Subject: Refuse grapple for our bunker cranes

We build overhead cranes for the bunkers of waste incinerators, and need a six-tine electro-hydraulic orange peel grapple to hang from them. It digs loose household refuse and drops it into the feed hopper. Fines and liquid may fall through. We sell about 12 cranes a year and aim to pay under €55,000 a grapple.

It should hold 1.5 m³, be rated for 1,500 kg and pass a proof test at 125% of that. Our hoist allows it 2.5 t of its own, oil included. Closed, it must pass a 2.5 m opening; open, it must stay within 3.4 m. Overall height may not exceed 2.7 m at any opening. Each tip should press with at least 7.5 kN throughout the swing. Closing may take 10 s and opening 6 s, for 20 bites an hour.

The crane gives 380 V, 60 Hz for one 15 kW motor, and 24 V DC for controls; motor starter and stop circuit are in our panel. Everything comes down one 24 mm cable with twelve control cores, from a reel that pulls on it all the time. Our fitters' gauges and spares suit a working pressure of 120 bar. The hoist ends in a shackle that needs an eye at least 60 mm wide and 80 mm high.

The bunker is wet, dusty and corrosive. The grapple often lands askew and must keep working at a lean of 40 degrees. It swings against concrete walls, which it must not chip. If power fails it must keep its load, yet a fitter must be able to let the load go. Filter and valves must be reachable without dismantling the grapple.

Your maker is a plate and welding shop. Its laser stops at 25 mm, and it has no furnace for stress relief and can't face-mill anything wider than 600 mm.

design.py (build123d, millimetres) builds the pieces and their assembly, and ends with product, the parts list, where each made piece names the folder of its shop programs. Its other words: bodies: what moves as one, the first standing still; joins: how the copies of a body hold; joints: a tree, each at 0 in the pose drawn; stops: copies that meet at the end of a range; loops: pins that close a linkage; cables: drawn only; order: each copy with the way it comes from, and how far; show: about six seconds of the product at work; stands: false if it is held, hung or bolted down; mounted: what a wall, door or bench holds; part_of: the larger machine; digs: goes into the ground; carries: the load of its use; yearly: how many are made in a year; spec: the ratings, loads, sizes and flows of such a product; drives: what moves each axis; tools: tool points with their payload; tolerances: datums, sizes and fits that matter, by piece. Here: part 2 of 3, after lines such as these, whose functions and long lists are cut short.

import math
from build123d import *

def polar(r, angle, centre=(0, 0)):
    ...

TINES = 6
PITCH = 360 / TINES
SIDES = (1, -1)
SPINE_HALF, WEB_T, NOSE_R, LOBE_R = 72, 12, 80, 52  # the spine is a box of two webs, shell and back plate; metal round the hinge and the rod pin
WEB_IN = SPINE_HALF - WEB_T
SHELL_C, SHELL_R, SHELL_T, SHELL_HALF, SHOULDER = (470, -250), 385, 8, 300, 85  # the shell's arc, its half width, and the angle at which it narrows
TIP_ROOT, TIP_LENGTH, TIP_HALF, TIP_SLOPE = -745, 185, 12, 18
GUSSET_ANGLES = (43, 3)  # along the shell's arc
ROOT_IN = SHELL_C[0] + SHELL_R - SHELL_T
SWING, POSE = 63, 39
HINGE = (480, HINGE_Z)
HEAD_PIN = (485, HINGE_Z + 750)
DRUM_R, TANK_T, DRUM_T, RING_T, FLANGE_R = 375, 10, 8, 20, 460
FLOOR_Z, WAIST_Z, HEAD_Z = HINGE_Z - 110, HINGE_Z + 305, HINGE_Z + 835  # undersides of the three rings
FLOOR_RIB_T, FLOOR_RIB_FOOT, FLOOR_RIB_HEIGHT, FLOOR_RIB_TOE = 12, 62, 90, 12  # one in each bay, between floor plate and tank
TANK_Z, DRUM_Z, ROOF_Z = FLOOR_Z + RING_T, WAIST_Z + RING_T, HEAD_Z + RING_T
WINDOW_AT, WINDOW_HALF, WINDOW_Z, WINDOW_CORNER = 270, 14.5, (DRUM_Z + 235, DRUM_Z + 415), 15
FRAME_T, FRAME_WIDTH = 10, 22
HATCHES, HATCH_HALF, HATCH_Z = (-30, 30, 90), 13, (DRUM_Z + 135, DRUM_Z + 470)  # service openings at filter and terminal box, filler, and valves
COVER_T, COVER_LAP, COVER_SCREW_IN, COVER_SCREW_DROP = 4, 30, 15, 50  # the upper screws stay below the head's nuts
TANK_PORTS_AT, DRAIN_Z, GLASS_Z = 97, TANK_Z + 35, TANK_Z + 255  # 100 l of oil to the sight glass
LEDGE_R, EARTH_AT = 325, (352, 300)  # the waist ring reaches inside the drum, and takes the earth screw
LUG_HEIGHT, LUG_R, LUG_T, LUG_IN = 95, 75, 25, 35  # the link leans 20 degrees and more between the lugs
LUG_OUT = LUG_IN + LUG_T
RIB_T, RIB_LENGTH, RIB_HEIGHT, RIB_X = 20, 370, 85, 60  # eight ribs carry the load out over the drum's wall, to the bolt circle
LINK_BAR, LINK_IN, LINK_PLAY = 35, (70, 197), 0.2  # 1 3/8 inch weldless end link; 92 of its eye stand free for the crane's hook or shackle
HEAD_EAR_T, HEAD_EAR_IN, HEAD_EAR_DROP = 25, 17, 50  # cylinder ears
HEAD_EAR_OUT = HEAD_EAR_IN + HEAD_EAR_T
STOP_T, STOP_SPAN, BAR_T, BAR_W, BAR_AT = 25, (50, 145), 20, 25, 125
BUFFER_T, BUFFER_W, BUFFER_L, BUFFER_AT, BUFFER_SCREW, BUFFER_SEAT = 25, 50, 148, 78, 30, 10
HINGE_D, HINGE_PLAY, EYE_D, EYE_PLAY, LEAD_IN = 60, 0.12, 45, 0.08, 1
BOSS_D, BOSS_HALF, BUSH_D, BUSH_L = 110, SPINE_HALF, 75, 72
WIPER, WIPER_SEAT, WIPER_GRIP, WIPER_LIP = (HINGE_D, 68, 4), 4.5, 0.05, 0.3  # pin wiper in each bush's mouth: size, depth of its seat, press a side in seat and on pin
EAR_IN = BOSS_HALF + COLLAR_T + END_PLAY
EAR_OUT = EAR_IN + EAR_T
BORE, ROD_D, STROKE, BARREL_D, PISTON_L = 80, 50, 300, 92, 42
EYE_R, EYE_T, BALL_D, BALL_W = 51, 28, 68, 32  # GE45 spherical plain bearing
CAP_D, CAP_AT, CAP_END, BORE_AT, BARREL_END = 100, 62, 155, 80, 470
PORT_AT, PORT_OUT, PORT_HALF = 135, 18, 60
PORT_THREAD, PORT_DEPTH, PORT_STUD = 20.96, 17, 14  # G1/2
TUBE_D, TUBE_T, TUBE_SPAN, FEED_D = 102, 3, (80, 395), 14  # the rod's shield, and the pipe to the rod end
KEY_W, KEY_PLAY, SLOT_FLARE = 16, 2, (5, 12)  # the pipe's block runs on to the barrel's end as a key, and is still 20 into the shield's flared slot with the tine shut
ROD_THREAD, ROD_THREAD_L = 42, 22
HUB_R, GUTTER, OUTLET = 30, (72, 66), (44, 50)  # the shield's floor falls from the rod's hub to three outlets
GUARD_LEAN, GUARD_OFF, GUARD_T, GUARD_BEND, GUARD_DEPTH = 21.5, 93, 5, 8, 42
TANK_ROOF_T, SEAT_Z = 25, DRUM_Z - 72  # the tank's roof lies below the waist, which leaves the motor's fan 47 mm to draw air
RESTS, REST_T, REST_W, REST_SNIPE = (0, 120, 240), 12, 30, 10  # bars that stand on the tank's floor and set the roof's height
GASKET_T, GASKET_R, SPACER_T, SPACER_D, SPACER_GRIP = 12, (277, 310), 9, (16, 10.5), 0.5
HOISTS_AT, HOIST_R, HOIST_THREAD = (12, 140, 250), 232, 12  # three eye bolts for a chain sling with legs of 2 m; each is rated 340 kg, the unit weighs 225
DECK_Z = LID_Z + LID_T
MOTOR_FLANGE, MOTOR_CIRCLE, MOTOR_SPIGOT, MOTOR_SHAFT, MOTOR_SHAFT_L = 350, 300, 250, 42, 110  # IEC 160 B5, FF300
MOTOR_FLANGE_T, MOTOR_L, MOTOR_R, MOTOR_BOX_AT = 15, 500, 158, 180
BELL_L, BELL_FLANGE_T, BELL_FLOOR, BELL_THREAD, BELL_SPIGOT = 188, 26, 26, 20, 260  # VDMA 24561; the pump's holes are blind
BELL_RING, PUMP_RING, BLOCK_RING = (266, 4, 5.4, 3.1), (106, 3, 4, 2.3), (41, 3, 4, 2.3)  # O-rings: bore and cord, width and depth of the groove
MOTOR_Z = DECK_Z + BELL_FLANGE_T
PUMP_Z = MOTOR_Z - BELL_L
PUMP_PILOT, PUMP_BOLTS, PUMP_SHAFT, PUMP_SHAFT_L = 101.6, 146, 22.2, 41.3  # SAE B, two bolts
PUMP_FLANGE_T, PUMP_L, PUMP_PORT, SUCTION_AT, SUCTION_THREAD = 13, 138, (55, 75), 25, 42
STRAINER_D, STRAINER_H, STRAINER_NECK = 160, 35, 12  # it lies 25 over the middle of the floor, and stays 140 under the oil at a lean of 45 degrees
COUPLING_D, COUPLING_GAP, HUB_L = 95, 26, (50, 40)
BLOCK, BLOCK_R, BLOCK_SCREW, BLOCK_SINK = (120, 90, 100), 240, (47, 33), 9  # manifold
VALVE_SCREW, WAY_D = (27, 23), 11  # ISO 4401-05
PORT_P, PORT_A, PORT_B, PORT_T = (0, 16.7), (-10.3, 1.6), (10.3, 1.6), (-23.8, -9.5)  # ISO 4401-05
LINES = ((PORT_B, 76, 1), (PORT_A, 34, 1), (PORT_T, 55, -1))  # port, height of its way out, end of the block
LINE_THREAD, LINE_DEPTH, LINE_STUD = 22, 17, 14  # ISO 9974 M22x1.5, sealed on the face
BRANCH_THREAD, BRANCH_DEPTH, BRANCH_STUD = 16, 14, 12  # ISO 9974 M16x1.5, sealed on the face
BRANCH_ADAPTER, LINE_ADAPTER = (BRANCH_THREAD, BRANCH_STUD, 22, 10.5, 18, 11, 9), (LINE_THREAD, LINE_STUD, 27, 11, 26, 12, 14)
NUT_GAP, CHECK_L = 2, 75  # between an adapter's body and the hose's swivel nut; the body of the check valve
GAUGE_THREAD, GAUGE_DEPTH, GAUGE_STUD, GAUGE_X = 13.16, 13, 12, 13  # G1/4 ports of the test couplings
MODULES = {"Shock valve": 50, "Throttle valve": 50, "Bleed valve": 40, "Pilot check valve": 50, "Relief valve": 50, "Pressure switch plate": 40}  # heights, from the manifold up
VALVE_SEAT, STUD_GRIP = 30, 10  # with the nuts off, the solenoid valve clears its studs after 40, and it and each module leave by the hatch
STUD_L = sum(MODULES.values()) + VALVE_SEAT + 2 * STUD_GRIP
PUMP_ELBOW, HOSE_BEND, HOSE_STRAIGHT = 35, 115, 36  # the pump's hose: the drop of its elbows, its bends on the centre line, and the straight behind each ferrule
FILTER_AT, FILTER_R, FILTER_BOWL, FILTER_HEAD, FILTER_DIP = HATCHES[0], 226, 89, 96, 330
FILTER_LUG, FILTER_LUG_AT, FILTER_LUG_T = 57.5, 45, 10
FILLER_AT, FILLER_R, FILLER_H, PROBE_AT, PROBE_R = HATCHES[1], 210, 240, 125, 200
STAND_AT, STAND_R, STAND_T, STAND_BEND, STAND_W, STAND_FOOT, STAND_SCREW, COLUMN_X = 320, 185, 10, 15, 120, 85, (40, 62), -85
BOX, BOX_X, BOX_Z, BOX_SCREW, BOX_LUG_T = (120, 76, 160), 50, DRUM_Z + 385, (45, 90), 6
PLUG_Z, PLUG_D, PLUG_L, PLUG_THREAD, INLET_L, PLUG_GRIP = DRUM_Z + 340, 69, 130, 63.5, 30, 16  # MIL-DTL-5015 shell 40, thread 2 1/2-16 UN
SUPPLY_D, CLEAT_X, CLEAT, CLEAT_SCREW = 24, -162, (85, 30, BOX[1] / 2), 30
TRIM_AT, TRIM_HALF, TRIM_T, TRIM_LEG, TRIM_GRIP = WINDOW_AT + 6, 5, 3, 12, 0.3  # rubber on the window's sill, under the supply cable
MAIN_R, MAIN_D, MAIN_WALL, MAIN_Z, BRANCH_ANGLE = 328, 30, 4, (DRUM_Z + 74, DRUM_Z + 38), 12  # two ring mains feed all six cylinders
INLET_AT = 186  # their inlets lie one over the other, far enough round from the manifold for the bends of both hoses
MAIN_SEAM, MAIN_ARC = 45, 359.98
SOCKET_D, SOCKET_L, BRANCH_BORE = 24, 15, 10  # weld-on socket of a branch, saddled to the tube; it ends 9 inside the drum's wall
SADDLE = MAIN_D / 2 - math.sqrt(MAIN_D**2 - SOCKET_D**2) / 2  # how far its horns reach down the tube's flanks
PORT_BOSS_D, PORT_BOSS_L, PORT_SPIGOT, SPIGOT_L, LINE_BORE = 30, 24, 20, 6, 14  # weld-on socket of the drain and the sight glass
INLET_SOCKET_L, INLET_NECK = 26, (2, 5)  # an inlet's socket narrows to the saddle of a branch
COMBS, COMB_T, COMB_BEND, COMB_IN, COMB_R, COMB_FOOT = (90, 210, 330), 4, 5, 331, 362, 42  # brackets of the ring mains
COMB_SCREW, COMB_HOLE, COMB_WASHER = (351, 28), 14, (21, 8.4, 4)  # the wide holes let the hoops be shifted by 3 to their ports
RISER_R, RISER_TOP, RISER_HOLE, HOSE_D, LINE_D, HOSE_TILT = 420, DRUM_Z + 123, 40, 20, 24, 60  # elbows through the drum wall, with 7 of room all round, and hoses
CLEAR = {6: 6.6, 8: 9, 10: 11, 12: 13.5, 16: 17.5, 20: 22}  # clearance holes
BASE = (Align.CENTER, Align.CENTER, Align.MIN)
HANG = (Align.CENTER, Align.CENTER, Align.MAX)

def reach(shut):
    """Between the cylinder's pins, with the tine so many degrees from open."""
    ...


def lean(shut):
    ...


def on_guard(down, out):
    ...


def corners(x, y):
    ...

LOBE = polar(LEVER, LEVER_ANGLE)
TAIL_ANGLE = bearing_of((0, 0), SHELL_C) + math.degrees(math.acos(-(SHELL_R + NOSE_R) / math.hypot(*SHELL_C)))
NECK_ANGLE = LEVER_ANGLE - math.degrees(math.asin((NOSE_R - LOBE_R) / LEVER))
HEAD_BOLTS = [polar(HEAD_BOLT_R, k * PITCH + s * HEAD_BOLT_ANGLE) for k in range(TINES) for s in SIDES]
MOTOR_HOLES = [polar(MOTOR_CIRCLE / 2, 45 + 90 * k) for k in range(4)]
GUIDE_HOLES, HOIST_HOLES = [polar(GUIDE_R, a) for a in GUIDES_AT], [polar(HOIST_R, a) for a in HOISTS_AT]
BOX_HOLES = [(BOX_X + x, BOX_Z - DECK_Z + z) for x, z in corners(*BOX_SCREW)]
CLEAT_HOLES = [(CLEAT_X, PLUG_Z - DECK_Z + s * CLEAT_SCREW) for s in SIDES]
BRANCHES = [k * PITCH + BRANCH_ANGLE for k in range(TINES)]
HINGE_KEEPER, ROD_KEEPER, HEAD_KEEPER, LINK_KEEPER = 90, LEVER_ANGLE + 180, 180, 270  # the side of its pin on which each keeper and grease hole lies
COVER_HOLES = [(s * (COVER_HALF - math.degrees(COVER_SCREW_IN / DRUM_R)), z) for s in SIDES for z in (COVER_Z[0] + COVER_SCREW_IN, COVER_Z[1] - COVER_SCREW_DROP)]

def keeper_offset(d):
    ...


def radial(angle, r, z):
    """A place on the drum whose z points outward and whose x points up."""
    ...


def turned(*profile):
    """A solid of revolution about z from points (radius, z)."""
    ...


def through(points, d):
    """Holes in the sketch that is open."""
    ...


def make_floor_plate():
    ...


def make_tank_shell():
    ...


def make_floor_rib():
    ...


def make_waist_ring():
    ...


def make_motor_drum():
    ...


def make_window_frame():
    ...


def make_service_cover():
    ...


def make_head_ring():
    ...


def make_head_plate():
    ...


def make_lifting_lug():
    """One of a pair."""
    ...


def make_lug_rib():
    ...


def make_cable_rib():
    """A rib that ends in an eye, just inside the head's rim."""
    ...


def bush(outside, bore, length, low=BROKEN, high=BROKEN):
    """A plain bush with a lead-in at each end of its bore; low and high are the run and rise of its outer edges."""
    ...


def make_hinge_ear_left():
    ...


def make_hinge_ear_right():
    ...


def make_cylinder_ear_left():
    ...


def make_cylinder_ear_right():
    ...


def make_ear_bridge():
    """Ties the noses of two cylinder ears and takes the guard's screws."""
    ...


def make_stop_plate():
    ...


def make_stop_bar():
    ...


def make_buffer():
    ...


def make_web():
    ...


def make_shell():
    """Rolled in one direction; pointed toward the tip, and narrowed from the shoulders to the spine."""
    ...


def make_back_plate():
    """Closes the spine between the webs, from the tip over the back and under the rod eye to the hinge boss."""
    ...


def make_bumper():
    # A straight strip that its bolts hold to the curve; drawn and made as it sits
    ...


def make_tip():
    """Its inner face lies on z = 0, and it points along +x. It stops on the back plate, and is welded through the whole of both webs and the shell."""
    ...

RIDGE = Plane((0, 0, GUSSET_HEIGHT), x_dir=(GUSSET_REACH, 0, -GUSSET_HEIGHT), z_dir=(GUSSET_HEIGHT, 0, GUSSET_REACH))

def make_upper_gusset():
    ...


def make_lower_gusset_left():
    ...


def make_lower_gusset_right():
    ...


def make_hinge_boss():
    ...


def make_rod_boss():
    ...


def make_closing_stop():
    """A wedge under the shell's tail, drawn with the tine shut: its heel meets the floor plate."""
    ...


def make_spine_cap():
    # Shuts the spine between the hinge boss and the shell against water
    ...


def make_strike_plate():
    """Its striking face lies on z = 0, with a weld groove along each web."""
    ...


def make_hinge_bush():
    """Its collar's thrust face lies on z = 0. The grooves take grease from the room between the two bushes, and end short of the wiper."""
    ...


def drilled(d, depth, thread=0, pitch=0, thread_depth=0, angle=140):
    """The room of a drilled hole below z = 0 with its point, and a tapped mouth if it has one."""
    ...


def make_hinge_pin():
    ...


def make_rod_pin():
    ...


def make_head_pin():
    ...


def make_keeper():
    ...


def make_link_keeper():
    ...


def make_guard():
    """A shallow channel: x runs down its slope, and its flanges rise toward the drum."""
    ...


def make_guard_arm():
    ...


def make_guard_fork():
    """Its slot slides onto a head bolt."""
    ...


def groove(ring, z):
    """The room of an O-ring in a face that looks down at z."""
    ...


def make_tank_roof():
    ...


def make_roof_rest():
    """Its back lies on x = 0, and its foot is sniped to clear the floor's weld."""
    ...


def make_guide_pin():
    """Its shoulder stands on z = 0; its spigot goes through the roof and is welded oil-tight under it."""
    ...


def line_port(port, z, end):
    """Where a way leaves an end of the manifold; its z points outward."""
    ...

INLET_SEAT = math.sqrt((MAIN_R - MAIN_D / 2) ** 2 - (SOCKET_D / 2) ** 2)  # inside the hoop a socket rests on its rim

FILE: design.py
MAIN_PORTS = [radial(a, MAIN_R + MAIN_D / 2, 0) for a in BRANCHES]
MAIN_INLETS = [radial(s * INLET_AT, INLET_SEAT, 0) * Rot(180, 0, 0) for s in SIDES]  # of the upper hoop, and of the lower, which lies turned over


def main_hoop(inlet):
    with BuildPart() as p:
        with BuildLine() as hoop:
            CenterArc((0, 0), MAIN_R, MAIN_SEAM, MAIN_ARC)
        with BuildSketch(hoop.line ^ 0):
            Circle(MAIN_D / 2)
            Circle(MAIN_D / 2 - MAIN_WALL, mode=Mode.SUBTRACT)
        sweep()
        for ports, bore in ((MAIN_PORTS, BRANCH_BORE), ([inlet], LINE_BORE)):
            with Locations(*ports):
                Cylinder(bore / 2, MAIN_D, mode=Mode.SUBTRACT)
    return p.part


def make_upper_ring_main():
    return main_hoop(MAIN_INLETS[0])


def make_ring_main():
    return main_hoop(MAIN_INLETS[1])


def socket(flank, bore, thread, depth, saddled=False):
    """A weld-on socket from the points (radius, z) of its flank, foot first; the thread has a pitch of 1.5. A saddle lies on a ring main along y."""
    low, high = flank[0][1], flank[-1][1]
    with BuildPart() as p:
        add(turned((0, low), *flank, (0, high)))
        with Locations((0, 0, high)):
            add(drilled(bore, high - low + 1, thread, 1.5, depth), mode=Mode.SUBTRACT)
        if saddled:
            with Locations((0, 0, -MAIN_D / 2)):
                Cylinder(MAIN_D / 2, 2 * MAIN_D, rotation=(90, 0, 0), mode=Mode.SUBTRACT)
    return p.part


def rim(d, z):
    return (d / 2, z - 0.5), (d / 2 - 0.5, z)


MAIN_SOCKET = ([(SOCKET_D / 2, -SADDLE), *rim(SOCKET_D, SOCKET_L)], BRANCH_BORE, BRANCH_THREAD, BRANCH_DEPTH)
INLET_SOCKET = ([(SOCKET_D / 2, -SADDLE), (SOCKET_D / 2, INLET_NECK[0]), (PORT_BOSS_D / 2, INLET_NECK[1]), *rim(PORT_BOSS_D, INLET_SOCKET_L)],
                LINE_BORE, LINE_THREAD, LINE_DEPTH - 1)
PORT_BOSS = ([(PORT_SPIGOT / 2 - 0.5, -SPIGOT_L), (PORT_SPIGOT / 2, 0.5 - SPIGOT_L), (PORT_SPIGOT / 2, 0), (PORT_BOSS_D / 2, 0), *rim(PORT_BOSS_D, PORT_BOSS_L)],
             LINE_BORE, LINE_THREAD, LINE_DEPTH)


def make_main_socket():
    return socket(*MAIN_SOCKET, saddled=True)


def make_inlet_socket():
    return socket(*INLET_SOCKET, saddled=True)


def make_port_boss():
    return socket(*PORT_BOSS)


def angle_section(t, bend, foot, height):
    """An L with its outer corner at the origin."""
    with BuildSketch() as s:
        Polygon((0, 0), (foot, 0), (foot, t), (t, t), (t, height), (0, height), align=None)
        fillet(s.vertices().sort_by_distance((t, t))[0], bend)
        fillet(s.vertices().sort_by_distance((0, 0))[0], bend + t)
    return s.sketch


COMB_TOP = MAIN_Z[0] + MAIN_D / 2 + 8 - DRUM_Z


def make_main_bracket():
    """Holds both ring mains in notches; x is the drum's radius."""
    with BuildPart() as p:
        with BuildSketch(Plane.YZ.offset(COMB_IN)):
            add(angle_section(COMB_T, COMB_BEND, COMB_FOOT, COMB_TOP))
        extrude(amount=COMB_R - COMB_IN, dir=(1, 0, 0))
        with BuildSketch(Plane.XZ):
            with Locations(*[(MAIN_R, z - DRUM_Z) for z in MAIN_Z]):
                Circle(MAIN_D / 2 + 0.1)
        extrude(amount=-COMB_T, mode=Mode.SUBTRACT)
        with Locations((*COMB_SCREW, COMB_T)):
            Hole(COMB_HOLE / 2, COMB_T)
    return p.part


COLUMN = (COLUMN_X - STAND_W / 2, COLUMN_X + STAND_W / 2)


def stand_outline():
    """The upright above its bend, from the right of the column round to its left: along the stand, and up from the lid."""
    left, right = BOX_X - BOX[0] / 2, BOX_X + BOX[0] / 2
    low, top = BOX_Z - DECK_Z - BOX_SCREW[1] - 15, BOX_Z - DECK_Z + BOX_SCREW[1] + 15
    end, (arm_low, arm_top) = CLEAT_X - CLEAT[1] / 2 - 5, [PLUG_Z - DECK_Z + s * (CLEAT[0] / 2 + 5) for s in (-1, 1)]
    return [(COLUMN[1], low - left + COLUMN[1]), (left, low), (right, low), (right, top), (left, top), (COLUMN_X, arm_top), (end, arm_top), (end, arm_low),
            (COLUMN[0], arm_low + end - COLUMN[0])]


def make_box_stand():
    """Its upright stands on y = 0, and its foot points along -y."""
    corner = STAND_BEND + STAND_T
    with BuildPart() as p:
        with BuildSketch(Plane.YZ.rotated((0, 0, 180)).offset(-COLUMN_X)):
            add(angle_section(STAND_T, STAND_BEND, STAND_FOOT, 2 * corner))
        extrude(amount=STAND_W / 2, both=True)
        with BuildSketch(Plane.XZ):
            Polygon((COLUMN[1], corner), *stand_outline(), (COLUMN[0], corner), align=None)
            through(BOX_HOLES, 6)
            through(CLEAT_HOLES, 10)
        extrude(amount=STAND_T)
        with Locations(*[(COLUMN_X + s * STAND_SCREW[0], -STAND_SCREW[1], STAND_T) for s in SIDES]):
            Hole(CLEAR[8] / 2, STAND_T)
    return p.part


# ---------------------------------------------------------------- bought parts

HEXAGON = {8: (13, 5.3, 6.8), 10: (16, 6.4, 8.4), 12: (18, 7.5, 10.8), 16: (24, 10, 14.8), 20: (30, 12.5, 18)}  # across flats, head, nut
DOWN = Rot(90, 0, 0)  # z down the cylinder


def hexagon(flats, height):
    r, c = flats / 2, flats * 0.06
    with BuildPart() as p:
        with BuildSketch():
            RegularPolygon(r, 6, major_radius=False)
        extrude(amount=height)
        add(turned((0, 0), (1.2 * r, 0), (1.2 * r, height - c), (0.98 * r, height), (0, height)), mode=Mode.INTERSECT)
    return p.part


def bolt(d, length):
    with BuildPart() as p:
        add(hexagon(*HEXAGON[d][:2]))
        Cylinder(d / 2, length, align=HANG)
    return p.part


def nut(d):
    with BuildPart() as p:
        add(hexagon(HEXAGON[d][0], HEXAGON[d][2]))
        Cylinder(d / 2, 2 * d, align=BASE, mode=Mode.SUBTRACT)
    return p.part


def make_lock_nut():
    with BuildPart() as p:
        add(nut(12))
        add(turned((6, 10.8), (8.45, 10.8), (8.45, 13.2), (7.2, 14.4), (6, 14.4)))
    return p.part


def o_ring(ring):
    with BuildPart() as p:
        Torus((ring[0] + ring[1]) / 2, ring[1] / 2)
    return p.part


def sleeve(outside, bore, t):
    return turned((bore / 2, 0), (outside / 2, 0), (outside / 2, t), (bore / 2, t))


def cap_screw(d, length):
    head, key = {6: (10, 5), 8: (13, 6), 10: (16, 8)}[d]
    with BuildPart() as p:
        Cylinder(head / 2, d, align=BASE)
        Cylinder(d / 2, length, align=HANG)
        with BuildSketch(Plane.XY.offset(d)):
            RegularPolygon(key / 2, 6, major_radius=False)
        extrude(amount=-0.55 * d, mode=Mode.SUBTRACT)
    return p.part


def make_valve_stud():
    with BuildPart() as p:
        Cylinder(6 / 2, STUD_L, align=BASE)
    return p.part


VALVE_NUT, VALVE_NUT_THREAD = (10, 22), 14


def make_valve_nut():
    """A round sleeve with a hexagon socket, which sinks into the solenoid valve."""
    with BuildPart() as p:
        Cylinder(VALVE_NUT[0] / 2, VALVE_NUT[1], align=BASE)
        Cylinder(6 / 2, VALVE_NUT_THREAD, align=BASE, mode=Mode.SUBTRACT)
        with BuildSketch(Plane.XY.offset(VALVE_NUT[1])):
            RegularPolygon(5 / 2, 6, major_radius=False)
        extrude(amount=-5, mode=Mode.SUBTRACT)
    return p.part


EYE_BOLT_L = 20.5


def make_eye_bolt():
    """DIN 580 M12; its ring lies in the plane x = 0."""
    with BuildPart() as p:
        add(turned((0, -EYE_BOLT_L), (HOIST_THREAD / 2, -EYE_BOLT_L), (HOIST_THREAD / 2, 0), (15, 0), (15, 5), (9, 10), (0, 10)))
        with Locations((0, 0, 26.5)):
            Torus(21, 6, rotation=(0, 90, 0))
    return p.part


def make_hinge_wiper():
    """Its back lies on z = 0. Its lip points outward, along -z: it keeps dirt out and lets spent grease pass."""
    lip, case, t = (HINGE_D - HINGE_PLAY) / 2 - WIPER_LIP, WIPER[1] / 2 + WIPER_GRIP, WIPER[2]
    return turned((lip + 1.5, 0), (lip, 0.8 - t), (lip + 0.6, -t), (case - 1.5, -1.2), (case - 1.2, -t), (case, -t), (case, -0.5), (case - 0.5, 0))


def make_grease_nipple():
    with BuildPart() as p:
        add(hexagon(11, 4))
        add(turned((0, -6), (5, -6), (5, 0), (2.5, 0), (2.5, 8), (3.25, 9.5), (3.25, 11), (2, 12.5), (0, 12.5)))
    return p.part


def adapter(stud, stud_l, flats, body, cone, cone_l, bore):
    """Its stud points to -z, and its collar seals on z = 0."""
    collar = flats / 2 - 0.05
    with BuildPart() as p:
        add(turned((0, -stud_l), (stud / 2, -stud_l), (stud / 2, 0), (collar, 0), (collar, body - 1), (cone / 2, body - 1), (cone / 2, body + cone_l), (0, body + cone_l)))
        with Locations((0, 0, 2.5)):
            add(hexagon(flats, body - 2.5))
        Cylinder(bore / 2, 3 * (body + cone_l), mode=Mode.SUBTRACT)
    return p.part


def make_pump_check_valve():
    return adapter(*LINE_ADAPTER[:3], CHECK_L, *LINE_ADAPTER[4:])


def swivel_nut(fitting, flats):
    """The nut that draws a hose's cone into an adapter, with its mouth on z = 0; it turns on the hose, and is drawn as one with it"""
    cone, cone_l, bore = fitting[4:]
    with BuildPart() as p:
        add(hexagon(flats, cone_l + 5))
        Cylinder(cone / 2, cone_l - NUT_GAP, align=BASE, mode=Mode.SUBTRACT)
        Cylinder(bore / 2, cone_l + 5, align=BASE, mode=Mode.SUBTRACT)
    return p.part


END_L, FERRULE_L = 56, 32


def make_hose_end():
    """A swivel nut and a crimped ferrule, along +z."""
    bore, neck, ferrule, start = LINE_ADAPTER[6] / 2, LINE_D / 2 - 2, LINE_D / 2 + 2.5, LINE_ADAPTER[5]
    with BuildPart() as p:
        add(swivel_nut(LINE_ADAPTER, 32))
        add(turned((bore, start), (neck, start), (neck, END_L - FERRULE_L), (ferrule, END_L - FERRULE_L), (ferrule, END_L), (bore, END_L)))
    return p.part


def elbow(hose, start, stand, leg):
    """A neck along z from start, and a crimped ferrule along +x at the height stand."""
    r = 9.5
    with BuildPart() as p:
        with Locations((0, 0, stand)):
            Cylinder(r - 1.5, stand - start, align=HANG)
            Sphere(r + 1.5)
            Cylinder(r - 1, leg, rotation=(0, 90, 0), align=BASE)
            Cylinder(hose / 4, leg, rotation=(0, 90, 0), align=BASE, mode=Mode.SUBTRACT)
            Cylinder(hose / 4 - 0.5, stand - start, align=HANG, mode=Mode.SUBTRACT)
        with BuildSketch(Plane.YZ.offset(leg)):
            with Locations((0, stand)):
                Circle(hose / 2 + 2)
                Circle(hose / 4, mode=Mode.SUBTRACT)
        extrude(amount=-FERRULE_L)
    return p.part


def stud_elbow(thread, depth, hose, stand, leg):
    """With a stud that swivels in it."""
    with BuildPart() as p:
        Cylinder(thread / 2, depth, align=HANG)
        add(hexagon(thread + 5, 8))
        Cylinder(hose / 4 - 0.5, 3 * depth, mode=Mode.SUBTRACT)
        add(elbow(hose, 4, stand, leg))
    return p.part


def riser_elbow(leg):
    with BuildPart() as p:
        add(swivel_nut(BRANCH_ADAPTER, 22))
        add(elbow(HOSE_D, BRANCH_ADAPTER[5], RISER_STAND, leg))
    return p.part


def make_pump_hose_elbow():
    with BuildPart() as p:
        add(swivel_nut(LINE_ADAPTER, 32))
        add(elbow(LINE_D, LINE_ADAPTER[5], PUMP_ELBOW, ELBOW_LEG))
    return p.part


def make_test_coupling():
    """With its cap on."""
    with BuildPart() as p:
        add(hexagon(19, 8))
        add(turned((0, -GAUGE_STUD), (GAUGE_THREAD / 2, -GAUGE_STUD), (GAUGE_THREAD / 2, 12), (9, 12), (9, 34), (7, 36), (0, 36)))
    return p.part


def eye(neck):
    """An eye about z with a neck along y."""
    with BuildPart() as p:
        with BuildSketch():
            Circle(EYE_R)
            with Locations((0, neck / 2)):
                Rectangle(BALL_D, abs(neck))
            Circle(BALL_D / 2, mode=Mode.SUBTRACT)
        extrude(amount=EYE_T / 2, both=True)
    return p.part


def make_eye_bearing():
    r, w, outer = EYE_D / 2, BALL_W / 2, 12.5
    return turned((r, -w), (r + 3, -w), (r + 5, -outer), (BALL_D / 2, -outer), (BALL_D / 2, outer), (r + 5, outer), (r + 3, w), (r, w))


def make_cylinder_barrel():
    """Both ports are in the cap; a feed pipe on the drum's side leads to the rod end, where its block keys the shield."""
    r, bore_end, feed = BARREL_D / 2, BORE_AT + STROKE + PISTON_L, BARREL_D / 2 + FEED_D / 2 + 1
    with BuildPart() as p:
        add(eye(-CAP_AT))
        add(DOWN * turned((0, CAP_AT), (CAP_D / 2 - 4, CAP_AT), (CAP_D / 2, CAP_AT + 4), (CAP_D / 2, CAP_END - 4), (r, CAP_END), (r, BARREL_END - 3),
                          (r - 3, BARREL_END), (0, BARREL_END)))
        with BuildSketch():
            with Locations((PORT_OUT, -(PORT_AT + CAP_AT + 22) / 2)):
                SlotCenterToCenter(PORT_AT - CAP_AT - 22, 34, rotation=90)
        extrude(amount=PORT_HALF, both=True)
        with Locations((-feed, -CAP_AT - 6)):
            Cylinder(FEED_D / 2, bore_end - CAP_AT + 2, rotation=(90, 0, 0), align=BASE)
        with Locations((-feed + 4, -BARREL_END)):
            Box(FEED_D + 10, BARREL_END - bore_end + 5, KEY_W, align=(Align.CENTER, Align.MIN, Align.CENTER))
        add(DOWN * turned((0, BORE_AT), (BORE / 2, BORE_AT), (BORE / 2, bore_end), (ROD_D / 2 + 0.05, bore_end), (ROD_D / 2 + 0.05, BARREL_END), (0, BARREL_END)),
            mode=Mode.SUBTRACT)
        with Locations(*[Location((PORT_OUT, -PORT_AT, s * PORT_HALF), (90 - 90 * s, 0, 0)) for s in SIDES]):
            Cylinder(PORT_THREAD / 2, PORT_DEPTH, align=HANG, mode=Mode.SUBTRACT)
    return p.part


ROD_STUB = [(0, TUBE_SPAN[0] - ROD_THREAD_L), (ROD_THREAD / 2, TUBE_SPAN[0] - ROD_THREAD_L), (ROD_THREAD / 2, TUBE_SPAN[0])]


def make_piston_rod():
    """From the rod pin upward, with its piston and the groove of the piston seal."""
    spare = (STROKE - reach(SWING) + reach(0)) / 2
    top = reach(0) - BORE_AT - spare
    low, r = top - PISTON_L, BORE / 2 - 0.05
    seal = [(r, low + 14), (r - 5, low + 14), (r - 5, top - 14), (r, top - 14)]
    with BuildPart() as p:
        add(Rot(-90, 0, 0) * turned(*ROD_STUB, (ROD_D / 2, TUBE_SPAN[0]), (ROD_D / 2, low), (r, low), *seal, (r, top), (0, top)))
    return p.part


def make_rod_eye():
    """With the tube that shields the rod: slotted for the feed pipe and its key, and open at its foot toward the drum and both flanks."""
    r, (low, high), (width, height), half = TUBE_D / 2, TUBE_SPAN, OUTLET, KEY_W / 2 + KEY_PLAY
    flank = [(low, half), (high - SLOT_FLARE[1], half), (high, half + SLOT_FLARE[0])]
    with BuildPart() as p:
        add(eye(CAP_AT))
        add(Rot(-90, 0, 0) * turned((0, EYE_R + 2), (r - 20, EYE_R + 2), (r, GUTTER[1] - 5), (r, high), (r - TUBE_T, high), (r - TUBE_T, GUTTER[1]),
                                    (HUB_R, GUTTER[0]), (HUB_R, low), (0, low)))
        add(Rot(-90, 0, 0) * turned(*ROD_STUB, (0, low)), mode=Mode.SUBTRACT)
        with BuildSketch(Plane.YZ.offset(-r)):
            Polygon(*[(y, -z) for y, z in flank], *flank[::-1], align=None)
        extrude(amount=10, both=True, mode=Mode.SUBTRACT)
        with Locations(*[Rot(0, a, 0) * Pos(0, GUTTER[1] - 1, HUB_R + 10) for a in (0, 180, 270)]):
            Box(width, height, r, align=(Align.CENTER, Align.MIN, Align.MIN), mode=Mode.SUBTRACT)
    return p.part


def make_master_link():
    """The inside of its lower end is the origin."""
    mid, r = (LINK_IN[0] + LINK_BAR) / 2, LINK_IN[0] / 2
    with BuildPart() as p:
        with BuildLine():
            CenterArc((0, r), mid, 180, 180)
            Line((mid, r), (mid, LINK_IN[1] - r))
            CenterArc((0, LINK_IN[1] - r), mid, 0, 180)
            Line((-mid, LINK_IN[1] - r), (-mid, r))
        with BuildSketch(Plane.XZ.offset(-r)):
            with Locations((-mid, 0)):
                Circle(LINK_BAR / 2)
        sweep()
    return p.part


MOTOR_BOX = (77, 130, 130, 190)  # deep, wide, high, and the height of its middle
MOTOR_GLAND, MOTOR_GLAND_L = (MOTOR_R + MOTOR_BOX[0] / 2, MOTOR_BOX[1] / 2, MOTOR_BOX[3] + 15), 20
ROTOR = [(0, -MOTOR_SHAFT_L), (MOTOR_SHAFT / 2, -MOTOR_SHAFT_L), (MOTOR_SHAFT / 2, 0), (22.5, 0), (22.5, 110), (80, 110), (80, 320), (22.5, 320), (22.5, 415),
         (125, 415), (125, 450), (0, 450)]


def make_motor():
    """Shaft down, flange face on z = 0, with cooling fins, fan cowl and terminal box."""
    r, flange = MOTOR_R, MOTOR_FLANGE / 2
    with BuildPart() as p:
        add(turned((22.55, -5), (MOTOR_SPIGOT / 2, -5), (MOTOR_SPIGOT / 2, 0), (flange, 0), (flange, MOTOR_FLANGE_T), (110, MOTOR_FLANGE_T), (110, 70), (130, 80),
                   (130, 385), (r, 385), (r, MOTOR_L - 25),
                   (r - 20, MOTOR_L), (60, MOTOR_L), (60, MOTOR_L - 4), (135, MOTOR_L - 4), (135, 405), (22.55, 405), (22.55, 320.5), (80.5, 320.5), (80.5, 109.5),
                   (22.55, 109.5)))
        with BuildSketch(Plane.XY.offset(100)):
            with PolarLocations((r + 120) / 2, 32):
                Rectangle(r - 124, 5)
        extrude(amount=285)
        with Locations((r + MOTOR_BOX[0], 0, MOTOR_BOX[3])):
            Box(MOTOR_BOX[0] + 45, *MOTOR_BOX[1:3], align=(Align.MAX, Align.CENTER, Align.CENTER))
        with Locations(MOTOR_GLAND):
            Cylinder(17, MOTOR_GLAND_L, rotation=(-90, 0, 0), align=BASE)
        with Locations(*MOTOR_HOLES):
            Cylinder(18.5 / 2, 2 * MOTOR_FLANGE_T + 2, mode=Mode.SUBTRACT)
    return p.part


def make_motor_rotor():
    with BuildPart() as p:
        add(turned(*ROTOR))
        with Locations((MOTOR_SHAFT / 2 - 1, 0, -MOTOR_SHAFT_L)):
            Box(8, 12, MOTOR_SHAFT_L - 15, align=BASE)  # key 12 x 8, DIN 6885
    return p.part


def coupling_jaws(first, count, half):
    with BuildSketch() as s:
        for k in range(count):
            a = first + k * 360 / count
            Polygon((0, 0), polar(COUPLING_D, a - half), polar(COUPLING_D, a + half), align=None)
        Circle(COUPLING_D / 2, mode=Mode.INTERSECT)
        Circle(23, mode=Mode.SUBTRACT)
    return s.sketch


def coupling_hub(length, bore, key, key_top, first):
    """Its jaws stand on z = 0."""
    with BuildPart() as p:
        with BuildSketch():
            Circle(COUPLING_D / 2)
            Circle(bore / 2, mode=Mode.SUBTRACT)
            Rectangle(key_top, key, align=(Align.MIN, Align.CENTER), mode=Mode.SUBTRACT)
        extrude(amount=-length)
        extrude(coupling_jaws(first, 4, 12.5), amount=COUPLING_GAP - 3, dir=(0, 0, 1))
    return p.part


def make_motor_hub():
    return coupling_hub(HUB_L[0], MOTOR_SHAFT, 12, MOTOR_SHAFT / 2 + 3.3, 45)


def make_pump_hub():
    return coupling_hub(HUB_L[1], PUMP_SHAFT, 6.35, PUMP_SHAFT / 2 + 3, 0)


def make_coupling_spider():
    with BuildPart() as p:
        with BuildSketch():
            add(coupling_jaws(22.5, 8, 10))
            Circle(23)
            Circle(16, mode=Mode.SUBTRACT)
        extrude(amount=COUPLING_GAP)
    return p.part


def make_bell_housing():
    """Shut to the oil: O-rings seal it to pump, lid and motor."""
    r, spigot, floor = MOTOR_SPIGOT / 2, BELL_SPIGOT / 2, BELL_FLOOR - BELL_L
    with BuildPart() as p:
        add(turned((r, 0), (r, -6), (r - 4, -6), (r - 4, -50), (86, floor), (PUMP_PILOT / 2, floor), (PUMP_PILOT / 2, -BELL_L), (95, -BELL_L), (95, floor),
                   (spigot, -50), (spigot, -BELL_FLANGE_T), (MOTOR_FLANGE / 2, -BELL_FLANGE_T), (MOTOR_FLANGE / 2, 0)))
        for ring, z in ((BELL_RING, -BELL_RING[3]), (BELL_RING, -BELL_FLANGE_T), (PUMP_RING, -BELL_L)):
            add(groove(ring, z), mode=Mode.SUBTRACT)
        with Locations(*MOTOR_HOLES):
            Cylinder(CLEAR[16] / 2, BELL_FLANGE_T, align=HANG, mode=Mode.SUBTRACT)
        with Locations(*[(s * PUMP_BOLTS / 2, 0, -BELL_L) for s in SIDES]):
            Cylinder(12 / 2, BELL_THREAD, align=BASE, mode=Mode.SUBTRACT)
    return p.part


DELIVERY, SUCTION = Location((0, -PUMP_PORT[0], -PUMP_PORT[1]), (90, 0, 0)), Location((0, SUCTION_AT, -PUMP_L), (180, 0, 0))


def make_pump():
    """Shaft up, mounting face on z = 0; it draws through its rear cover and delivers toward -y, away from the manifold, which gives its hose room."""
    with BuildPart() as p:
        with BuildSketch():
            Circle(60)
            SlotCenterToCenter(PUMP_BOLTS, 34)
            through([(s * PUMP_BOLTS / 2, 0) for s in SIDES], 14.3)
        extrude(amount=-PUMP_FLANGE_T)
        Cylinder(PUMP_PILOT / 2, 9.5, align=BASE)
        with BuildSketch(Plane.XY.offset(-PUMP_FLANGE_T)):
            RectangleRounded(100, 2 * PUMP_PORT[0], 25)
        extrude(amount=PUMP_FLANGE_T - PUMP_L)
        add(turned((0, 10), (PUMP_SHAFT / 2 + 0.05, 10), (PUMP_SHAFT / 2 + 0.05, -49.9), (28.1, -49.9), (28.1, -100.1), (0, -100.1)), mode=Mode.SUBTRACT)
        for port, d, depth in ((DELIVERY, LINE_THREAD, LINE_DEPTH), (SUCTION, SUCTION_THREAD, 22)):
            with Locations(port):
                Cylinder(d / 2, depth, align=HANG, mode=Mode.SUBTRACT)
    return p.part


def make_pump_shaft():
    r = PUMP_SHAFT / 2
    with BuildPart() as p:
        add(turned((0, PUMP_SHAFT_L), (r, PUMP_SHAFT_L), (r, -50), (28, -50), (28, -100), (0, -100)))
        with Locations((r - 0.5, 0, PUMP_SHAFT_L)):
            Box(6.35, 6.35, 28, align=HANG)
    return p.part


def make_strainer():
    """A flat drum of mesh under a hexagon."""
    stud, r, low = SUCTION_THREAD / 2, STRAINER_D / 2, STRAINER_NECK + STRAINER_H
    with BuildPart() as p:
        add(hexagon(50, STRAINER_NECK + 2))
        Cylinder(16, 3 * STRAINER_NECK, mode=Mode.SUBTRACT)
        add(turned((16, -18), (stud, -18), (stud, STRAINER_NECK), (r, STRAINER_NECK), (r, low), (0, low), (0, low - 2), (r - 2, low - 2), (r - 2, STRAINER_NECK + 2),
                   (16, STRAINER_NECK + 2)))
    return p.part


def valve_body(height, length=96):
    with BuildPart() as p:
        with BuildSketch():
            RectangleRounded(length, 70, 3)
            through(corners(*VALVE_SCREW), CLEAR[6])
        extrude(amount=height)
    return p.part


def gauge_port(x, height):
    """In the flank of a module that faces the hatch; its z points outward."""
    return Location((x, -35, height / 2), (90, 0, 0))


def sandwich(height, *ends, gauges=()):
    """An ISO 4401-05 module with its four ways; each end carries a cartridge (side, diameter, length)."""
    with BuildPart() as p:
        add(valve_body(height))
        with Locations(PORT_P, PORT_A, PORT_B, PORT_T):
            Cylinder(WAY_D / 2, height, align=BASE, mode=Mode.SUBTRACT)
        for s, d, length in ends:
            with Locations(Location((s * 48, 0, height / 2), (0, s * 90, 0))):
                add(hexagon(d, 14))
                Cylinder(d / 2 - 2, length, align=BASE)
        for port in gauges:
            with Locations(port):
                Cylinder(GAUGE_THREAD / 2, GAUGE_DEPTH, align=HANG, mode=Mode.SUBTRACT)
    return p.part


SWITCH_L, COIL_X, COIL_Z, COIL_PLUG = 62, 105, 40, 50
PUMP_GAUGE, LINE_GAUGES = [gauge_port(0, MODULES["Relief valve"])], [gauge_port(s * GAUGE_X, MODULES["Bleed valve"]) for s in SIDES]


def make_shock_valve():
    return sandwich(MODULES["Shock valve"], *[(s, 27, 55) for s in SIDES])


def make_throttle_valve():
    return sandwich(MODULES["Throttle valve"], *[(s, 24, 45) for s in SIDES])

def make_bleed_valve():
    """A needle with a hand knob at each end lets A or B down to T."""
    height = MODULES["Bleed valve"]
    with BuildPart() as p:
        add(sandwich(height, *[(s, 22, 30) for s in SIDES], gauges=LINE_GAUGES))
        with Locations(*[Location((s * (48 + 30), 0, height / 2), (0, s * 90, 0)) for s in SIDES]):
            Cylinder(16, 14, align=BASE)
    return p.part


def make_pilot_check_valve():
    return sandwich(MODULES["Pilot check valve"], *[(s, 34, 22) for s in SIDES])


def make_relief_valve():
    return sandwich(MODULES["Relief valve"], (1, 30, 70), gauges=PUMP_GAUGE)


def make_pressure_switch_plate():
    return sandwich(MODULES["Pressure switch plate"], *[(s, 27, SWITCH_L) for s in SIDES])


def make_solenoid_valve():
    with BuildPart() as p:
        add(valve_body(80))
        with Locations(*[(*at, VALVE_SEAT) for at in corners(*VALVE_SCREW)]):
            Cylinder(5.75, 80, align=BASE, mode=Mode.SUBTRACT)
        with Locations(PORT_P, PORT_A, PORT_B, PORT_T):
            Cylinder(WAY_D / 2, 20, align=BASE, mode=Mode.SUBTRACT)
        for s in SIDES:
            with Locations(Location((s * 48, 0, COIL_Z), (0, s * 90, 0))):
                Cylinder(30, 72, align=BASE)
                Cylinder(16, 88, align=BASE)
            with Locations((s * (COIL_X - 22), 0, COIL_Z + COIL_PLUG - 6)):
                Box(30, 28, 40)
            with Locations(Location((s * (COIL_X - 10), 0, COIL_Z + COIL_PLUG), (0, s * 90, 0))):
                Cylinder(8, 10, align=BASE)
    return p.part


FILTER_H, FILTER_SWITCH, PROBE_H = 80, 35, 50


def make_return_filter():
    """A tank-top filter; its inlet faces +y."""
    r, bowl = FILTER_HEAD / 2, FILTER_BOWL / 2
    with BuildPart() as p:
        add(turned((0, FILTER_H + FILTER_SWITCH), (11, FILTER_H + FILTER_SWITCH), (11, FILTER_H), (r - 8, FILTER_H), (r - 4, FILTER_H - 6),
                   (r - 4, FILTER_LUG_T), (r, FILTER_LUG_T), (r, 0), (bowl, 0), (bowl, -225), (19, -235), (19, -FILTER_DIP), (16, -FILTER_DIP), (16, -215),
                   (bowl - 3, -215), (bowl - 3, 0), (bowl - 8, 20), (0, 20)))
        with BuildSketch():
            SlotCenterToCenter(2 * FILTER_LUG, 20, rotation=FILTER_LUG_AT)
            Circle(r - 2, mode=Mode.SUBTRACT)
            through([polar(s * FILTER_LUG, FILTER_LUG_AT) for s in SIDES], CLEAR[8])
        extrude(amount=FILTER_LUG_T)
        with Locations(Location((0, r, LINES[2][1]), (90, 0, 0))):
            Cylinder(17, 20, align=BASE)
            Cylinder(LINE_THREAD / 2, LINE_DEPTH, align=BASE, mode=Mode.SUBTRACT)
    return p.part


def make_filler_breather():
    """Its standpipe brings the cap up into the hatch."""
    top = FILLER_H
    return turned((10, -14), (13.5, -14), (13.5, 0), (18, 0), (18, top - 42), (26, top - 42), (26, top - 7), (20, top), (0, top), (0, top - 12), (10, top - 12))


# The float lies against its upper collar until the oil round it is under 100 deep; at a lean of 45 degrees, with the tines shut, it is still 110 deep
FLOAT_AT, FLOAT_L, FLOAT_DROP, STEM_R = TANK_Z + 75 - DECK_Z, 36, 15, 4


def make_level_switch():
    """A stem with two collars, between which the float rides."""
    top, low = FLOAT_AT + FLOAT_L, FLOAT_AT - FLOAT_DROP
    with BuildPart() as p:
        add(hexagon(30, 12))
        add(turned((0, low - 20), (STEM_R, low - 20), (STEM_R, -14), (LINE_THREAD / 2, -14), (LINE_THREAD / 2, 0), (13, 0), (13, PROBE_H - 12), (7, PROBE_H - 12),
                   (7, PROBE_H), (0, PROBE_H)))
        with Locations((0, 0, top), (0, 0, low - 4)):
            Cylinder(2 * STEM_R, 4, align=BASE)
    return p.part


def make_level_float():
    return bush(19, 2 * STEM_R + 0.4, FLOAT_L)


def screw_plug(height):
    with BuildPart() as p:
        add(hexagon(LINE_THREAD + 5, height))
        Cylinder(LINE_THREAD / 2, LINE_STUD, align=HANG)
    return p.part


TERMINAL_T, TERMINAL_L = 1.2, 30


def make_earth_terminal():
    """Its barrel points along -x."""
    with BuildPart() as p:
        with BuildSketch():
            Circle(7.5)
            Rectangle(TERMINAL_L, 6, align=(Align.MAX, Align.CENTER))
            Circle(4.2, mode=Mode.SUBTRACT)
        extrude(amount=TERMINAL_T)
        with Locations((-TERMINAL_L, 0, 3.5)):
            Cylinder(3.2, 14, rotation=(0, 90, 0), align=BASE)
    return p.part


def make_sill_trim():
    """It straddles the drum's wall and the frame, and grips them."""
    inner, outer = DRUM_R - DRUM_T + TRIM_GRIP, DRUM_R + FRAME_T - TRIM_GRIP
    with BuildPart() as p:
        with BuildSketch(Plane.XZ.rotated((0, 0, -TRIM_HALF))):
            with Locations(((inner + outer) / 2, (TRIM_T - TRIM_LEG) / 2)):
                RectangleRounded(outer - inner + 2 * TRIM_T, TRIM_T + TRIM_LEG, 2)
            with Locations((inner, 0)):
                Rectangle(outer - inner, TRIM_LEG, align=(Align.MIN, Align.MAX), mode=Mode.SUBTRACT)
        revolve(axis=Axis.Z, revolution_arc=2 * TRIM_HALF)
    return p.part


def box_side(side, depth, z):
    """A place on the terminal box's left or right wall; its z points outward."""
    return Location((side * BOX[0] / 2, -depth, z), (0, side * 90, 0))


# Over the inlet in the left wall, the motor's gland and three more; two in the right wall, and two at the ends of the floor: place and diameter
GLANDS = [(box_side(-1, 22, 22), 34), (box_side(-1, 56, 22), 16), *[(box_side(side, depth, 58), 16) for side in (-1, 1) for depth in (22, 54)],
          *[(Location((s * (BOX[0] / 2 - 12), -56, -BOX[2] / 2), (180, 0, 0)), 16) for s in SIDES]]
GLAND_L = 22
INLET = box_side(-1, BOX[1] / 2, PLUG_Z - BOX_Z)


def make_terminal_box():
    """Its back lies on y = 0, and its lid and the lid's four screws face the hatch; the keyed inlet points along the stand, toward the window."""
    with BuildPart() as p:
        with BuildSketch(Plane.XZ):
            RectangleRounded(BOX[0], BOX[2], 4)
        extrude(amount=BOX[1])
        with BuildSketch(Plane.XZ):
            with Locations(*[(s * BOX_SCREW[0], 0) for s in SIDES]):
                SlotCenterToCenter(2 * BOX_SCREW[1], 18, rotation=90)
            through(corners(*BOX_SCREW), CLEAR[6])
        extrude(amount=BOX_LUG_T)
        with BuildSketch(Plane.XZ.offset(BOX[1])):
            with Locations(*corners(BOX[0] / 2 - 9, BOX[2] / 2 - 9)):
                Circle(5)
        extrude(amount=3)
        for place, d in GLANDS:
            with Locations(place):
                Cylinder(d / 2, GLAND_L, align=BASE)
        with Locations(INLET):
            Box(PLUG_D, PLUG_D, 4, align=BASE)
            Cylinder(PLUG_THREAD / 2, INLET_L, align=BASE)
        with BuildSketch(Plane.XZ.offset(4)):
            RectangleRounded(BOX[0] - 8, BOX[2] - 8, 2)
        extrude(amount=BOX[1] - 8, mode=Mode.SUBTRACT)
    return p.part


def make_supply_plug():
    """Coupling nut, backshell and cable grip; the wall of the box lies on z = 0."""
    r, bore, mouth = PLUG_D / 2, PLUG_THREAD / 2, INLET_L - PLUG_GRIP
    return turned((0, INLET_L), (bore, INLET_L), (bore, mouth), (r, mouth), (r, mouth + 30), (r - 4, mouth + 33), (r - 4, PLUG_L - 40), (22, PLUG_L - 30),
                  (22, PLUG_L - 3), (19, PLUG_L), (0, PLUG_L))


def make_cable_cleat():
    """One of two halves, lined with rubber and belled at both mouths; the cable runs along y, on z = 0."""
    r, half = SUPPLY_D / 2, CLEAT[1] / 2
    with BuildPart() as p:
        Box(*CLEAT, align=BASE)
        add(DOWN * turned((0, -half), (r + 4, -half), (r, 5 - half), (r, half - 5), (r + 4, half), (0, half)), mode=Mode.SUBTRACT)
        with Locations(*[(s * CLEAT_SCREW, 0, CLEAT[2]) for s in SIDES]):
            Hole(CLEAR[10] / 2)
    return p.part


# ---------------------------------------------------------------- places

EACH = range(TINES)
FLIP = Rot(180, 0, 0)
STATION = [Rot(0, 0, k * PITCH) * Rot(90, 0, 0) for k in EACH]  # x outward, y up, z across
TINE = [at * Pos(*HINGE) * Rot(0, 0, -POSE) for at in STATION]
BARREL = [at * Pos(*HEAD_PIN) * Rot(0, 0, lean(POSE)) for at in STATION]
ROD = [at * Pos(0, -reach(POSE)) for at in BARREL]
GUARD = [at * Plane((*on_guard(0, GUARD_OFF), 0), x_dir=(*polar(1, GUARD_LEAN - 90), 0), z_dir=(*polar(-1, GUARD_LEAN), 0)).location for at in STATION]
NECK = Rot(0, 0, NECK_ANGLE) * Pos(0, NOSE_R) * Rot(90, 0, 0)  # x along the webs' necks, z into the tine
STOP = [at * Pos(*HINGE) * NECK * Pos(0, 0, -BAR_T) for at in STATION]
UPRIGHT = Rot(90, 0, 0)
SUSPENSION = Pos(0, 0, ROOF_Z + RING_T + LUG_HEIGHT) * UPRIGHT
HINGE_PINS = [at * Pos(*HINGE) * Rot(0, 0, HINGE_KEEPER) for at in STATION]
HEAD_PINS = [at * Pos(*HEAD_PIN) * Rot(0, 0, HEAD_KEEPER) for at in STATION]
ROD_PINS = [at * Pos(*LOBE) * Rot(0, 0, ROD_KEEPER) for at in TINE]
LINK_PIN = SUSPENSION * Rot(0, 0, LINK_KEEPER)
# Four ribs lie along the lugs' flanks, and four stand square to them; the last is the cable rib
RIBS = [Rot(0, 0, a) * Pos(start, s * side + RIB_T / 2, ROOF_Z + RING_T) * UPRIGHT
        for angles, start, side in (((0, 180), RIB_X + RIB_T / 2, LUG_OUT + RIB_T / 2), ((90, 270), LUG_OUT, RIB_X)) for a in angles for s in (-1, 1)]
PINS = [(at, d, half) for places, d, half in ((HINGE_PINS, HINGE_D, EAR_OUT), (HEAD_PINS, EYE_D, HEAD_EAR_OUT), (ROD_PINS, EYE_D, SPINE_HALF))
        for at in places]
KEEPERS = [at * Pos(keeper_offset(d), 0, -half) * FLIP for at, d, half in PINS]
LINK_KEEPERS = [LINK_PIN * Pos(keeper_offset(HINGE_D), 0, s * LUG_OUT) * Rot(90 - 90 * s, 0, 0) for s in SIDES]
MAINS = [Pos(0, 0, MAIN_Z[0]), Pos(0, 0, MAIN_Z[1]) * FLIP]
BRANCH_PORTS = [[radial(k * PITCH + s * BRANCH_ANGLE, MAIN_R + MAIN_D / 2 + SOCKET_L, z) for k in EACH] for s, z in zip(SIDES, MAIN_Z)]
RISERS = [[at * Pos(0, 0, BRANCH_ADAPTER[3] + NUT_GAP) for at in side] for side in BRANCH_PORTS]
RISER_STAND = RISER_R - MAIN_R - MAIN_D / 2 - SOCKET_L - BRANCH_ADAPTER[3] - NUT_GAP
ELBOW_STAND, ELBOW_LEG = 20, 52
PORTS = [[at * Pos(PORT_OUT, -PORT_AT, -s * PORT_HALF) * Rot(0, 0, 270 - HOSE_TILT - lean(POSE)) * Rot(90 + 90 * s, 0, 0) for at in BARREL] for s in SIDES]
INLET_STAND, INLET_R = 28, INLET_SEAT - INLET_SOCKET_L
INLETS = [Plane((*polar(INLET_R, INLET_AT), z), x_dir=(*polar(1, INLET_AT - 90), 0), z_dir=(*polar(-1, INLET_AT), 0)).location for z in MAIN_Z]
TANK_PORTS = [radial(TANK_PORTS_AT, DRUM_R, z) for z in (DRAIN_Z, GLASS_Z)]
PUMP = Pos(0, 0, PUMP_Z)
MANIFOLD = Pos(0, BLOCK_R, DECK_Z) * Rot(0, 0, 180)
STACK = {name: MANIFOLD * Pos(0, 0, BLOCK[2] + sum(list(MODULES.values())[:k])) for k, name in enumerate([*MODULES, "Solenoid valve"])}
FILTER = Pos(*polar(FILTER_R, FILTER_AT), DECK_Z) * Rot(0, 0, FILTER_AT)
FILTER_INLET = Location((0, FILTER_HEAD / 2, LINES[2][1]), (-90, 0, 0))
LINE_PORTS = [*[MANIFOLD * line_port(*line) for line in LINES], FILTER * FILTER_INLET, PUMP * DELIVERY]
CHECK = MANIFOLD * Pos(*PORT_P) * FLIP
LINE_ENDS = [at * Pos(0, 0, LINE_ADAPTER[3] + NUT_GAP) for at in LINE_PORTS[:-1]]
PUMP_ELBOWS = [LINE_PORTS[-1] * Pos(0, 0, LINE_ADAPTER[3] + NUT_GAP) * Rot(0, 0, 180), CHECK * Pos(0, 0, CHECK_L + NUT_GAP)]  # both point along -x
GAUGES = [STACK[name] * port for name, ports in (("Relief valve", PUMP_GAUGE), ("Bleed valve", LINE_GAUGES)) for port in ports]
EARTH = Pos(*polar(*EARTH_AT), DRUM_Z) * Rot(0, 0, EARTH_AT[1])
MOTOR = Pos(0, 0, MOTOR_Z) * Rot(0, 0, MOTOR_BOX_AT)
PROBE = Pos(*polar(PROBE_R, PROBE_AT), DECK_Z)
COUPLING_Z = MOTOR_Z - MOTOR_SHAFT_L - COUPLING_GAP
STAND = Rot(0, 0, STAND_AT + 90) * Pos(0, -STAND_R, DECK_Z)
TERMINAL_BOX = STAND * Pos(BOX_X, -STAND_T, BOX_Z - DECK_Z)
CABLE_CLEAT = STAND * Plane((CLEAT_X, -STAND_T - CLEAT[2], PLUG_Z - DECK_Z), x_dir=(0, 0, -1), z_dir=(0, -1, 0)).location  # y along the cable, z away from the stand


def pair(inner, t):
    """Two plates of thickness t, their inner faces so far each side of the middle."""
    return Pos(0, 0, inner), Pos(0, 0, -inner - t)


def facing(half):
    """Two places so far each side of the middle, their z pointing away from it."""
    return Pos(0, 0, half), Pos(0, 0, -half) * FLIP


def gusset_place(angle, s):
    corner = Plane((*polar(SHELL_R, angle, SHELL_C), s * SPINE_HALF), x_dir=(0, 0, s), z_dir=(*polar(1, angle), 0))
    return corner.location * RIDGE.location


if __name__ == "__main__":
    web, shell, back_plate, tip, bumper = make_web(), make_shell(), make_back_plate(), make_tip(), make_bumper()
    upper_gusset, left_gusset, right_gusset = make_upper_gusset(), make_lower_gusset_left(), make_lower_gusset_right()
    hinge_boss, rod_boss, closing_stop, hinge_bush, strike_plate = make_hinge_boss(), make_rod_boss(), make_closing_stop(), make_hinge_bush(), make_strike_plate()
    hinge_ears, cylinder_ears = (make_hinge_ear_left(), make_hinge_ear_right()), (make_cylinder_ear_left(), make_cylinder_ear_right())
    ear_bridge, lug_rib, link_keeper, wiper, roof_rest = make_ear_bridge(), make_lug_rib(), make_link_keeper(), make_hinge_wiper(), make_roof_rest()
    guide_pin, eye_bolt, valve_stud, valve_nut, pump_elbow = make_guide_pin(), make_eye_bolt(), make_valve_stud(), make_valve_nut(), make_pump_hose_elbow()
    stop_plate, stop_bar, buffer, floor_rib = make_stop_plate(), make_stop_bar(), make_buffer(), make_floor_rib()
    hinge_pin, head_pin, rod_pin_, keeper, nipple = make_hinge_pin(), make_head_pin(), make_rod_pin(), make_keeper(), make_grease_nipple()
    barrel, piston_rod, rod_eye, eye_bearing = make_cylinder_barrel(), make_piston_rod(), make_rod_eye(), make_eye_bearing()
    guard, guard_arm, guard_fork, cover, lifting_lug = make_guard(), make_guard_arm(), make_guard_fork(), make_service_cover(), make_lifting_lug()
    main_socket, port_boss, main_bracket, spine_cap = make_main_socket(), make_port_boss(), make_main_bracket(), make_spine_cap()
    short_riser, long_riser = [riser_elbow(RISER_TOP - z) for z in MAIN_Z]
    port_elbow = stud_elbow(PORT_THREAD, PORT_STUD, HOSE_D, ELBOW_STAND, ELBOW_LEG)
    inlet_elbow = stud_elbow(LINE_THREAD, LINE_STUD, LINE_D, INLET_STAND, ELBOW_LEG)
    inlet_socket, branch_adapter, line_adapter, line_end = make_inlet_socket(), adapter(*BRANCH_ADAPTER), adapter(*LINE_ADAPTER), make_hose_end()
    bell_seal, test_coupling, cleat = o_ring(BELL_RING), make_test_coupling(), make_cable_cleat()
    washer, lid_spacer = sleeve(*COMB_WASHER), sleeve(*SPACER_D, SPACER_T)
    m12, m12_long, m12_pump, m12_nut = bolt(12, 25), bolt(12, 160), bolt(12, 30), make_lock_nut()
    m20, m20_nut, m16, m10, m8_cover = bolt(20, 70), nut(20), bolt(16, 60), bolt(10, 40), bolt(8, 12)
    m10_long, m8, m8_long, m6 = cap_screw(10, 90), cap_screw(8, 20), cap_screw(8, 100), cap_screw(6, 16)
    assembly = Compound(children=[
        Pos(0, 0, FLOOR_Z) * make_floor_plate(),  # Floor plate-1
        Pos(0, 0, TANK_Z) * make_tank_shell(),  # Tank shell-1
        *[Rot(0, 0, a) * Pos(math.sqrt((DRUM_R - TANK_T) ** 2 - REST_T**2 / 4), REST_T / 2, TANK_Z) * UPRIGHT * roof_rest for a in RESTS],  # Roof rest
        Pos(0, 0, SEAT_Z - TANK_ROOF_T) * make_tank_roof(),  # Tank roof-1
        *[Pos(*at, SEAT_Z) * guide_pin for at in GUIDE_HOLES],  # Guide pin
        Pos(0, 0, WAIST_Z) * make_waist_ring(),  # Waist ring-1
        Pos(0, 0, DRUM_Z) * make_motor_drum(),  # Motor drum-1
        Pos(0, 0, HEAD_Z) * make_head_ring(),  # Head ring-1
        Rot(0, 0, WINDOW_AT) * make_window_frame(),  # Window frame-1
        *[Rot(0, 0, (k + 0.5) * PITCH) * Pos(DRUM_R, FLOOR_RIB_T / 2, TANK_Z) * UPRIGHT * floor_rib for k in EACH],  # Floor rib
        *[at * Pos(0, 0, EAR_IN) * hinge_ears[0] for at in STATION],  # Hinge ear left
        *[at * Pos(0, 0, -EAR_OUT) * hinge_ears[1] for at in STATION],  # Hinge ear right
        *[at * Pos(0, 0, HEAD_EAR_IN) * cylinder_ears[0] for at in STATION],  # Cylinder ear left
        *[at * Pos(0, 0, -HEAD_EAR_OUT) * cylinder_ears[1] for at in STATION],  # Cylinder ear right
        *[at * Pos(0, 0, GUARD_T) * ear_bridge for at in GUARD],  # Ear bridge
        *[at * Pos(0, 0, -STOP_T) * stop_plate for at in STOP],  # Stop plate
        *[at * Pos(BAR_AT, 0) * stop_bar for at in STOP],  # Stop bar
        *[at * Pos(BUFFER_AT, 0) * buffer for at in STOP],  # Buffer
        *[at * Pos(BUFFER_AT, s * BUFFER_SCREW, BUFFER_SEAT) * m12 for at in STOP for s in SIDES],  # Buffer screw
        Pos(0, 0, ROOF_Z) * make_head_plate(),  # Head plate-1
        *[SUSPENSION * Pos(0, -LUG_HEIGHT) * side * lifting_lug for side in pair(LUG_IN, LUG_T)],  # Lifting lug
        *[at * lug_rib for at in RIBS[:-1]],  # Lug rib
        RIBS[-1] * make_cable_rib(),  # Cable rib-1
        *[Pos(*at, ROOF_Z + RING_T) * m20 for at in HEAD_BOLTS],  # Head bolt
        SUSPENSION * Pos(0, -HINGE_D / 2 - LINK_PLAY) * make_master_link(),  # Master link-1
        *[Rot(0, 0, a) * cover for a in HATCHES],  # Service cover
        *[radial(h + a, DRUM_R + COVER_T, z) * m8_cover for h in HATCHES for a, z in COVER_HOLES],  # Cover screw
        TANK_PORTS[0] * Pos(0, 0, PORT_BOSS_L) * screw_plug(10),  # Drain plug-1
        TANK_PORTS[1] * Pos(0, 0, PORT_BOSS_L) * screw_plug(8),  # Sight glass-1
        *[at * side * web for at in TINE for side in pair(WEB_IN, WEB_T)],  # Web
        *[at * shell for at in TINE],  # Shell
        *[at * back_plate for at in TINE],  # Back plate
        *[at * Rot(0, 0, TAIL_ANGLE + 180) * Pos(BOSS_D / 2, 0) * Rot(-90, 0, 0) * spine_cap for at in TINE],  # Spine cap
        *[at * Plane((ROOT_IN, TIP_ROOT, 0), x_dir=(0, -1, 0), z_dir=(1, 0, 0)).location * tip for at in TINE],  # Tip
        *[at * gusset_place(GUSSET_ANGLES[0], s) * upper_gusset for at in TINE for s in SIDES],  # Upper gusset
        *[at * gusset_place(GUSSET_ANGLES[1], 1) * left_gusset for at in TINE],  # Lower gusset left
        *[at * gusset_place(GUSSET_ANGLES[1], -1) * right_gusset for at in TINE],  # Lower gusset right
        *[at * Pos(0, 0, -BOSS_HALF) * hinge_boss for at in TINE],  # Hinge boss
        *[at * Pos(*LOBE) * side * rod_boss for at in TINE for side in facing(HEAD_EAR_IN)],  # Rod boss
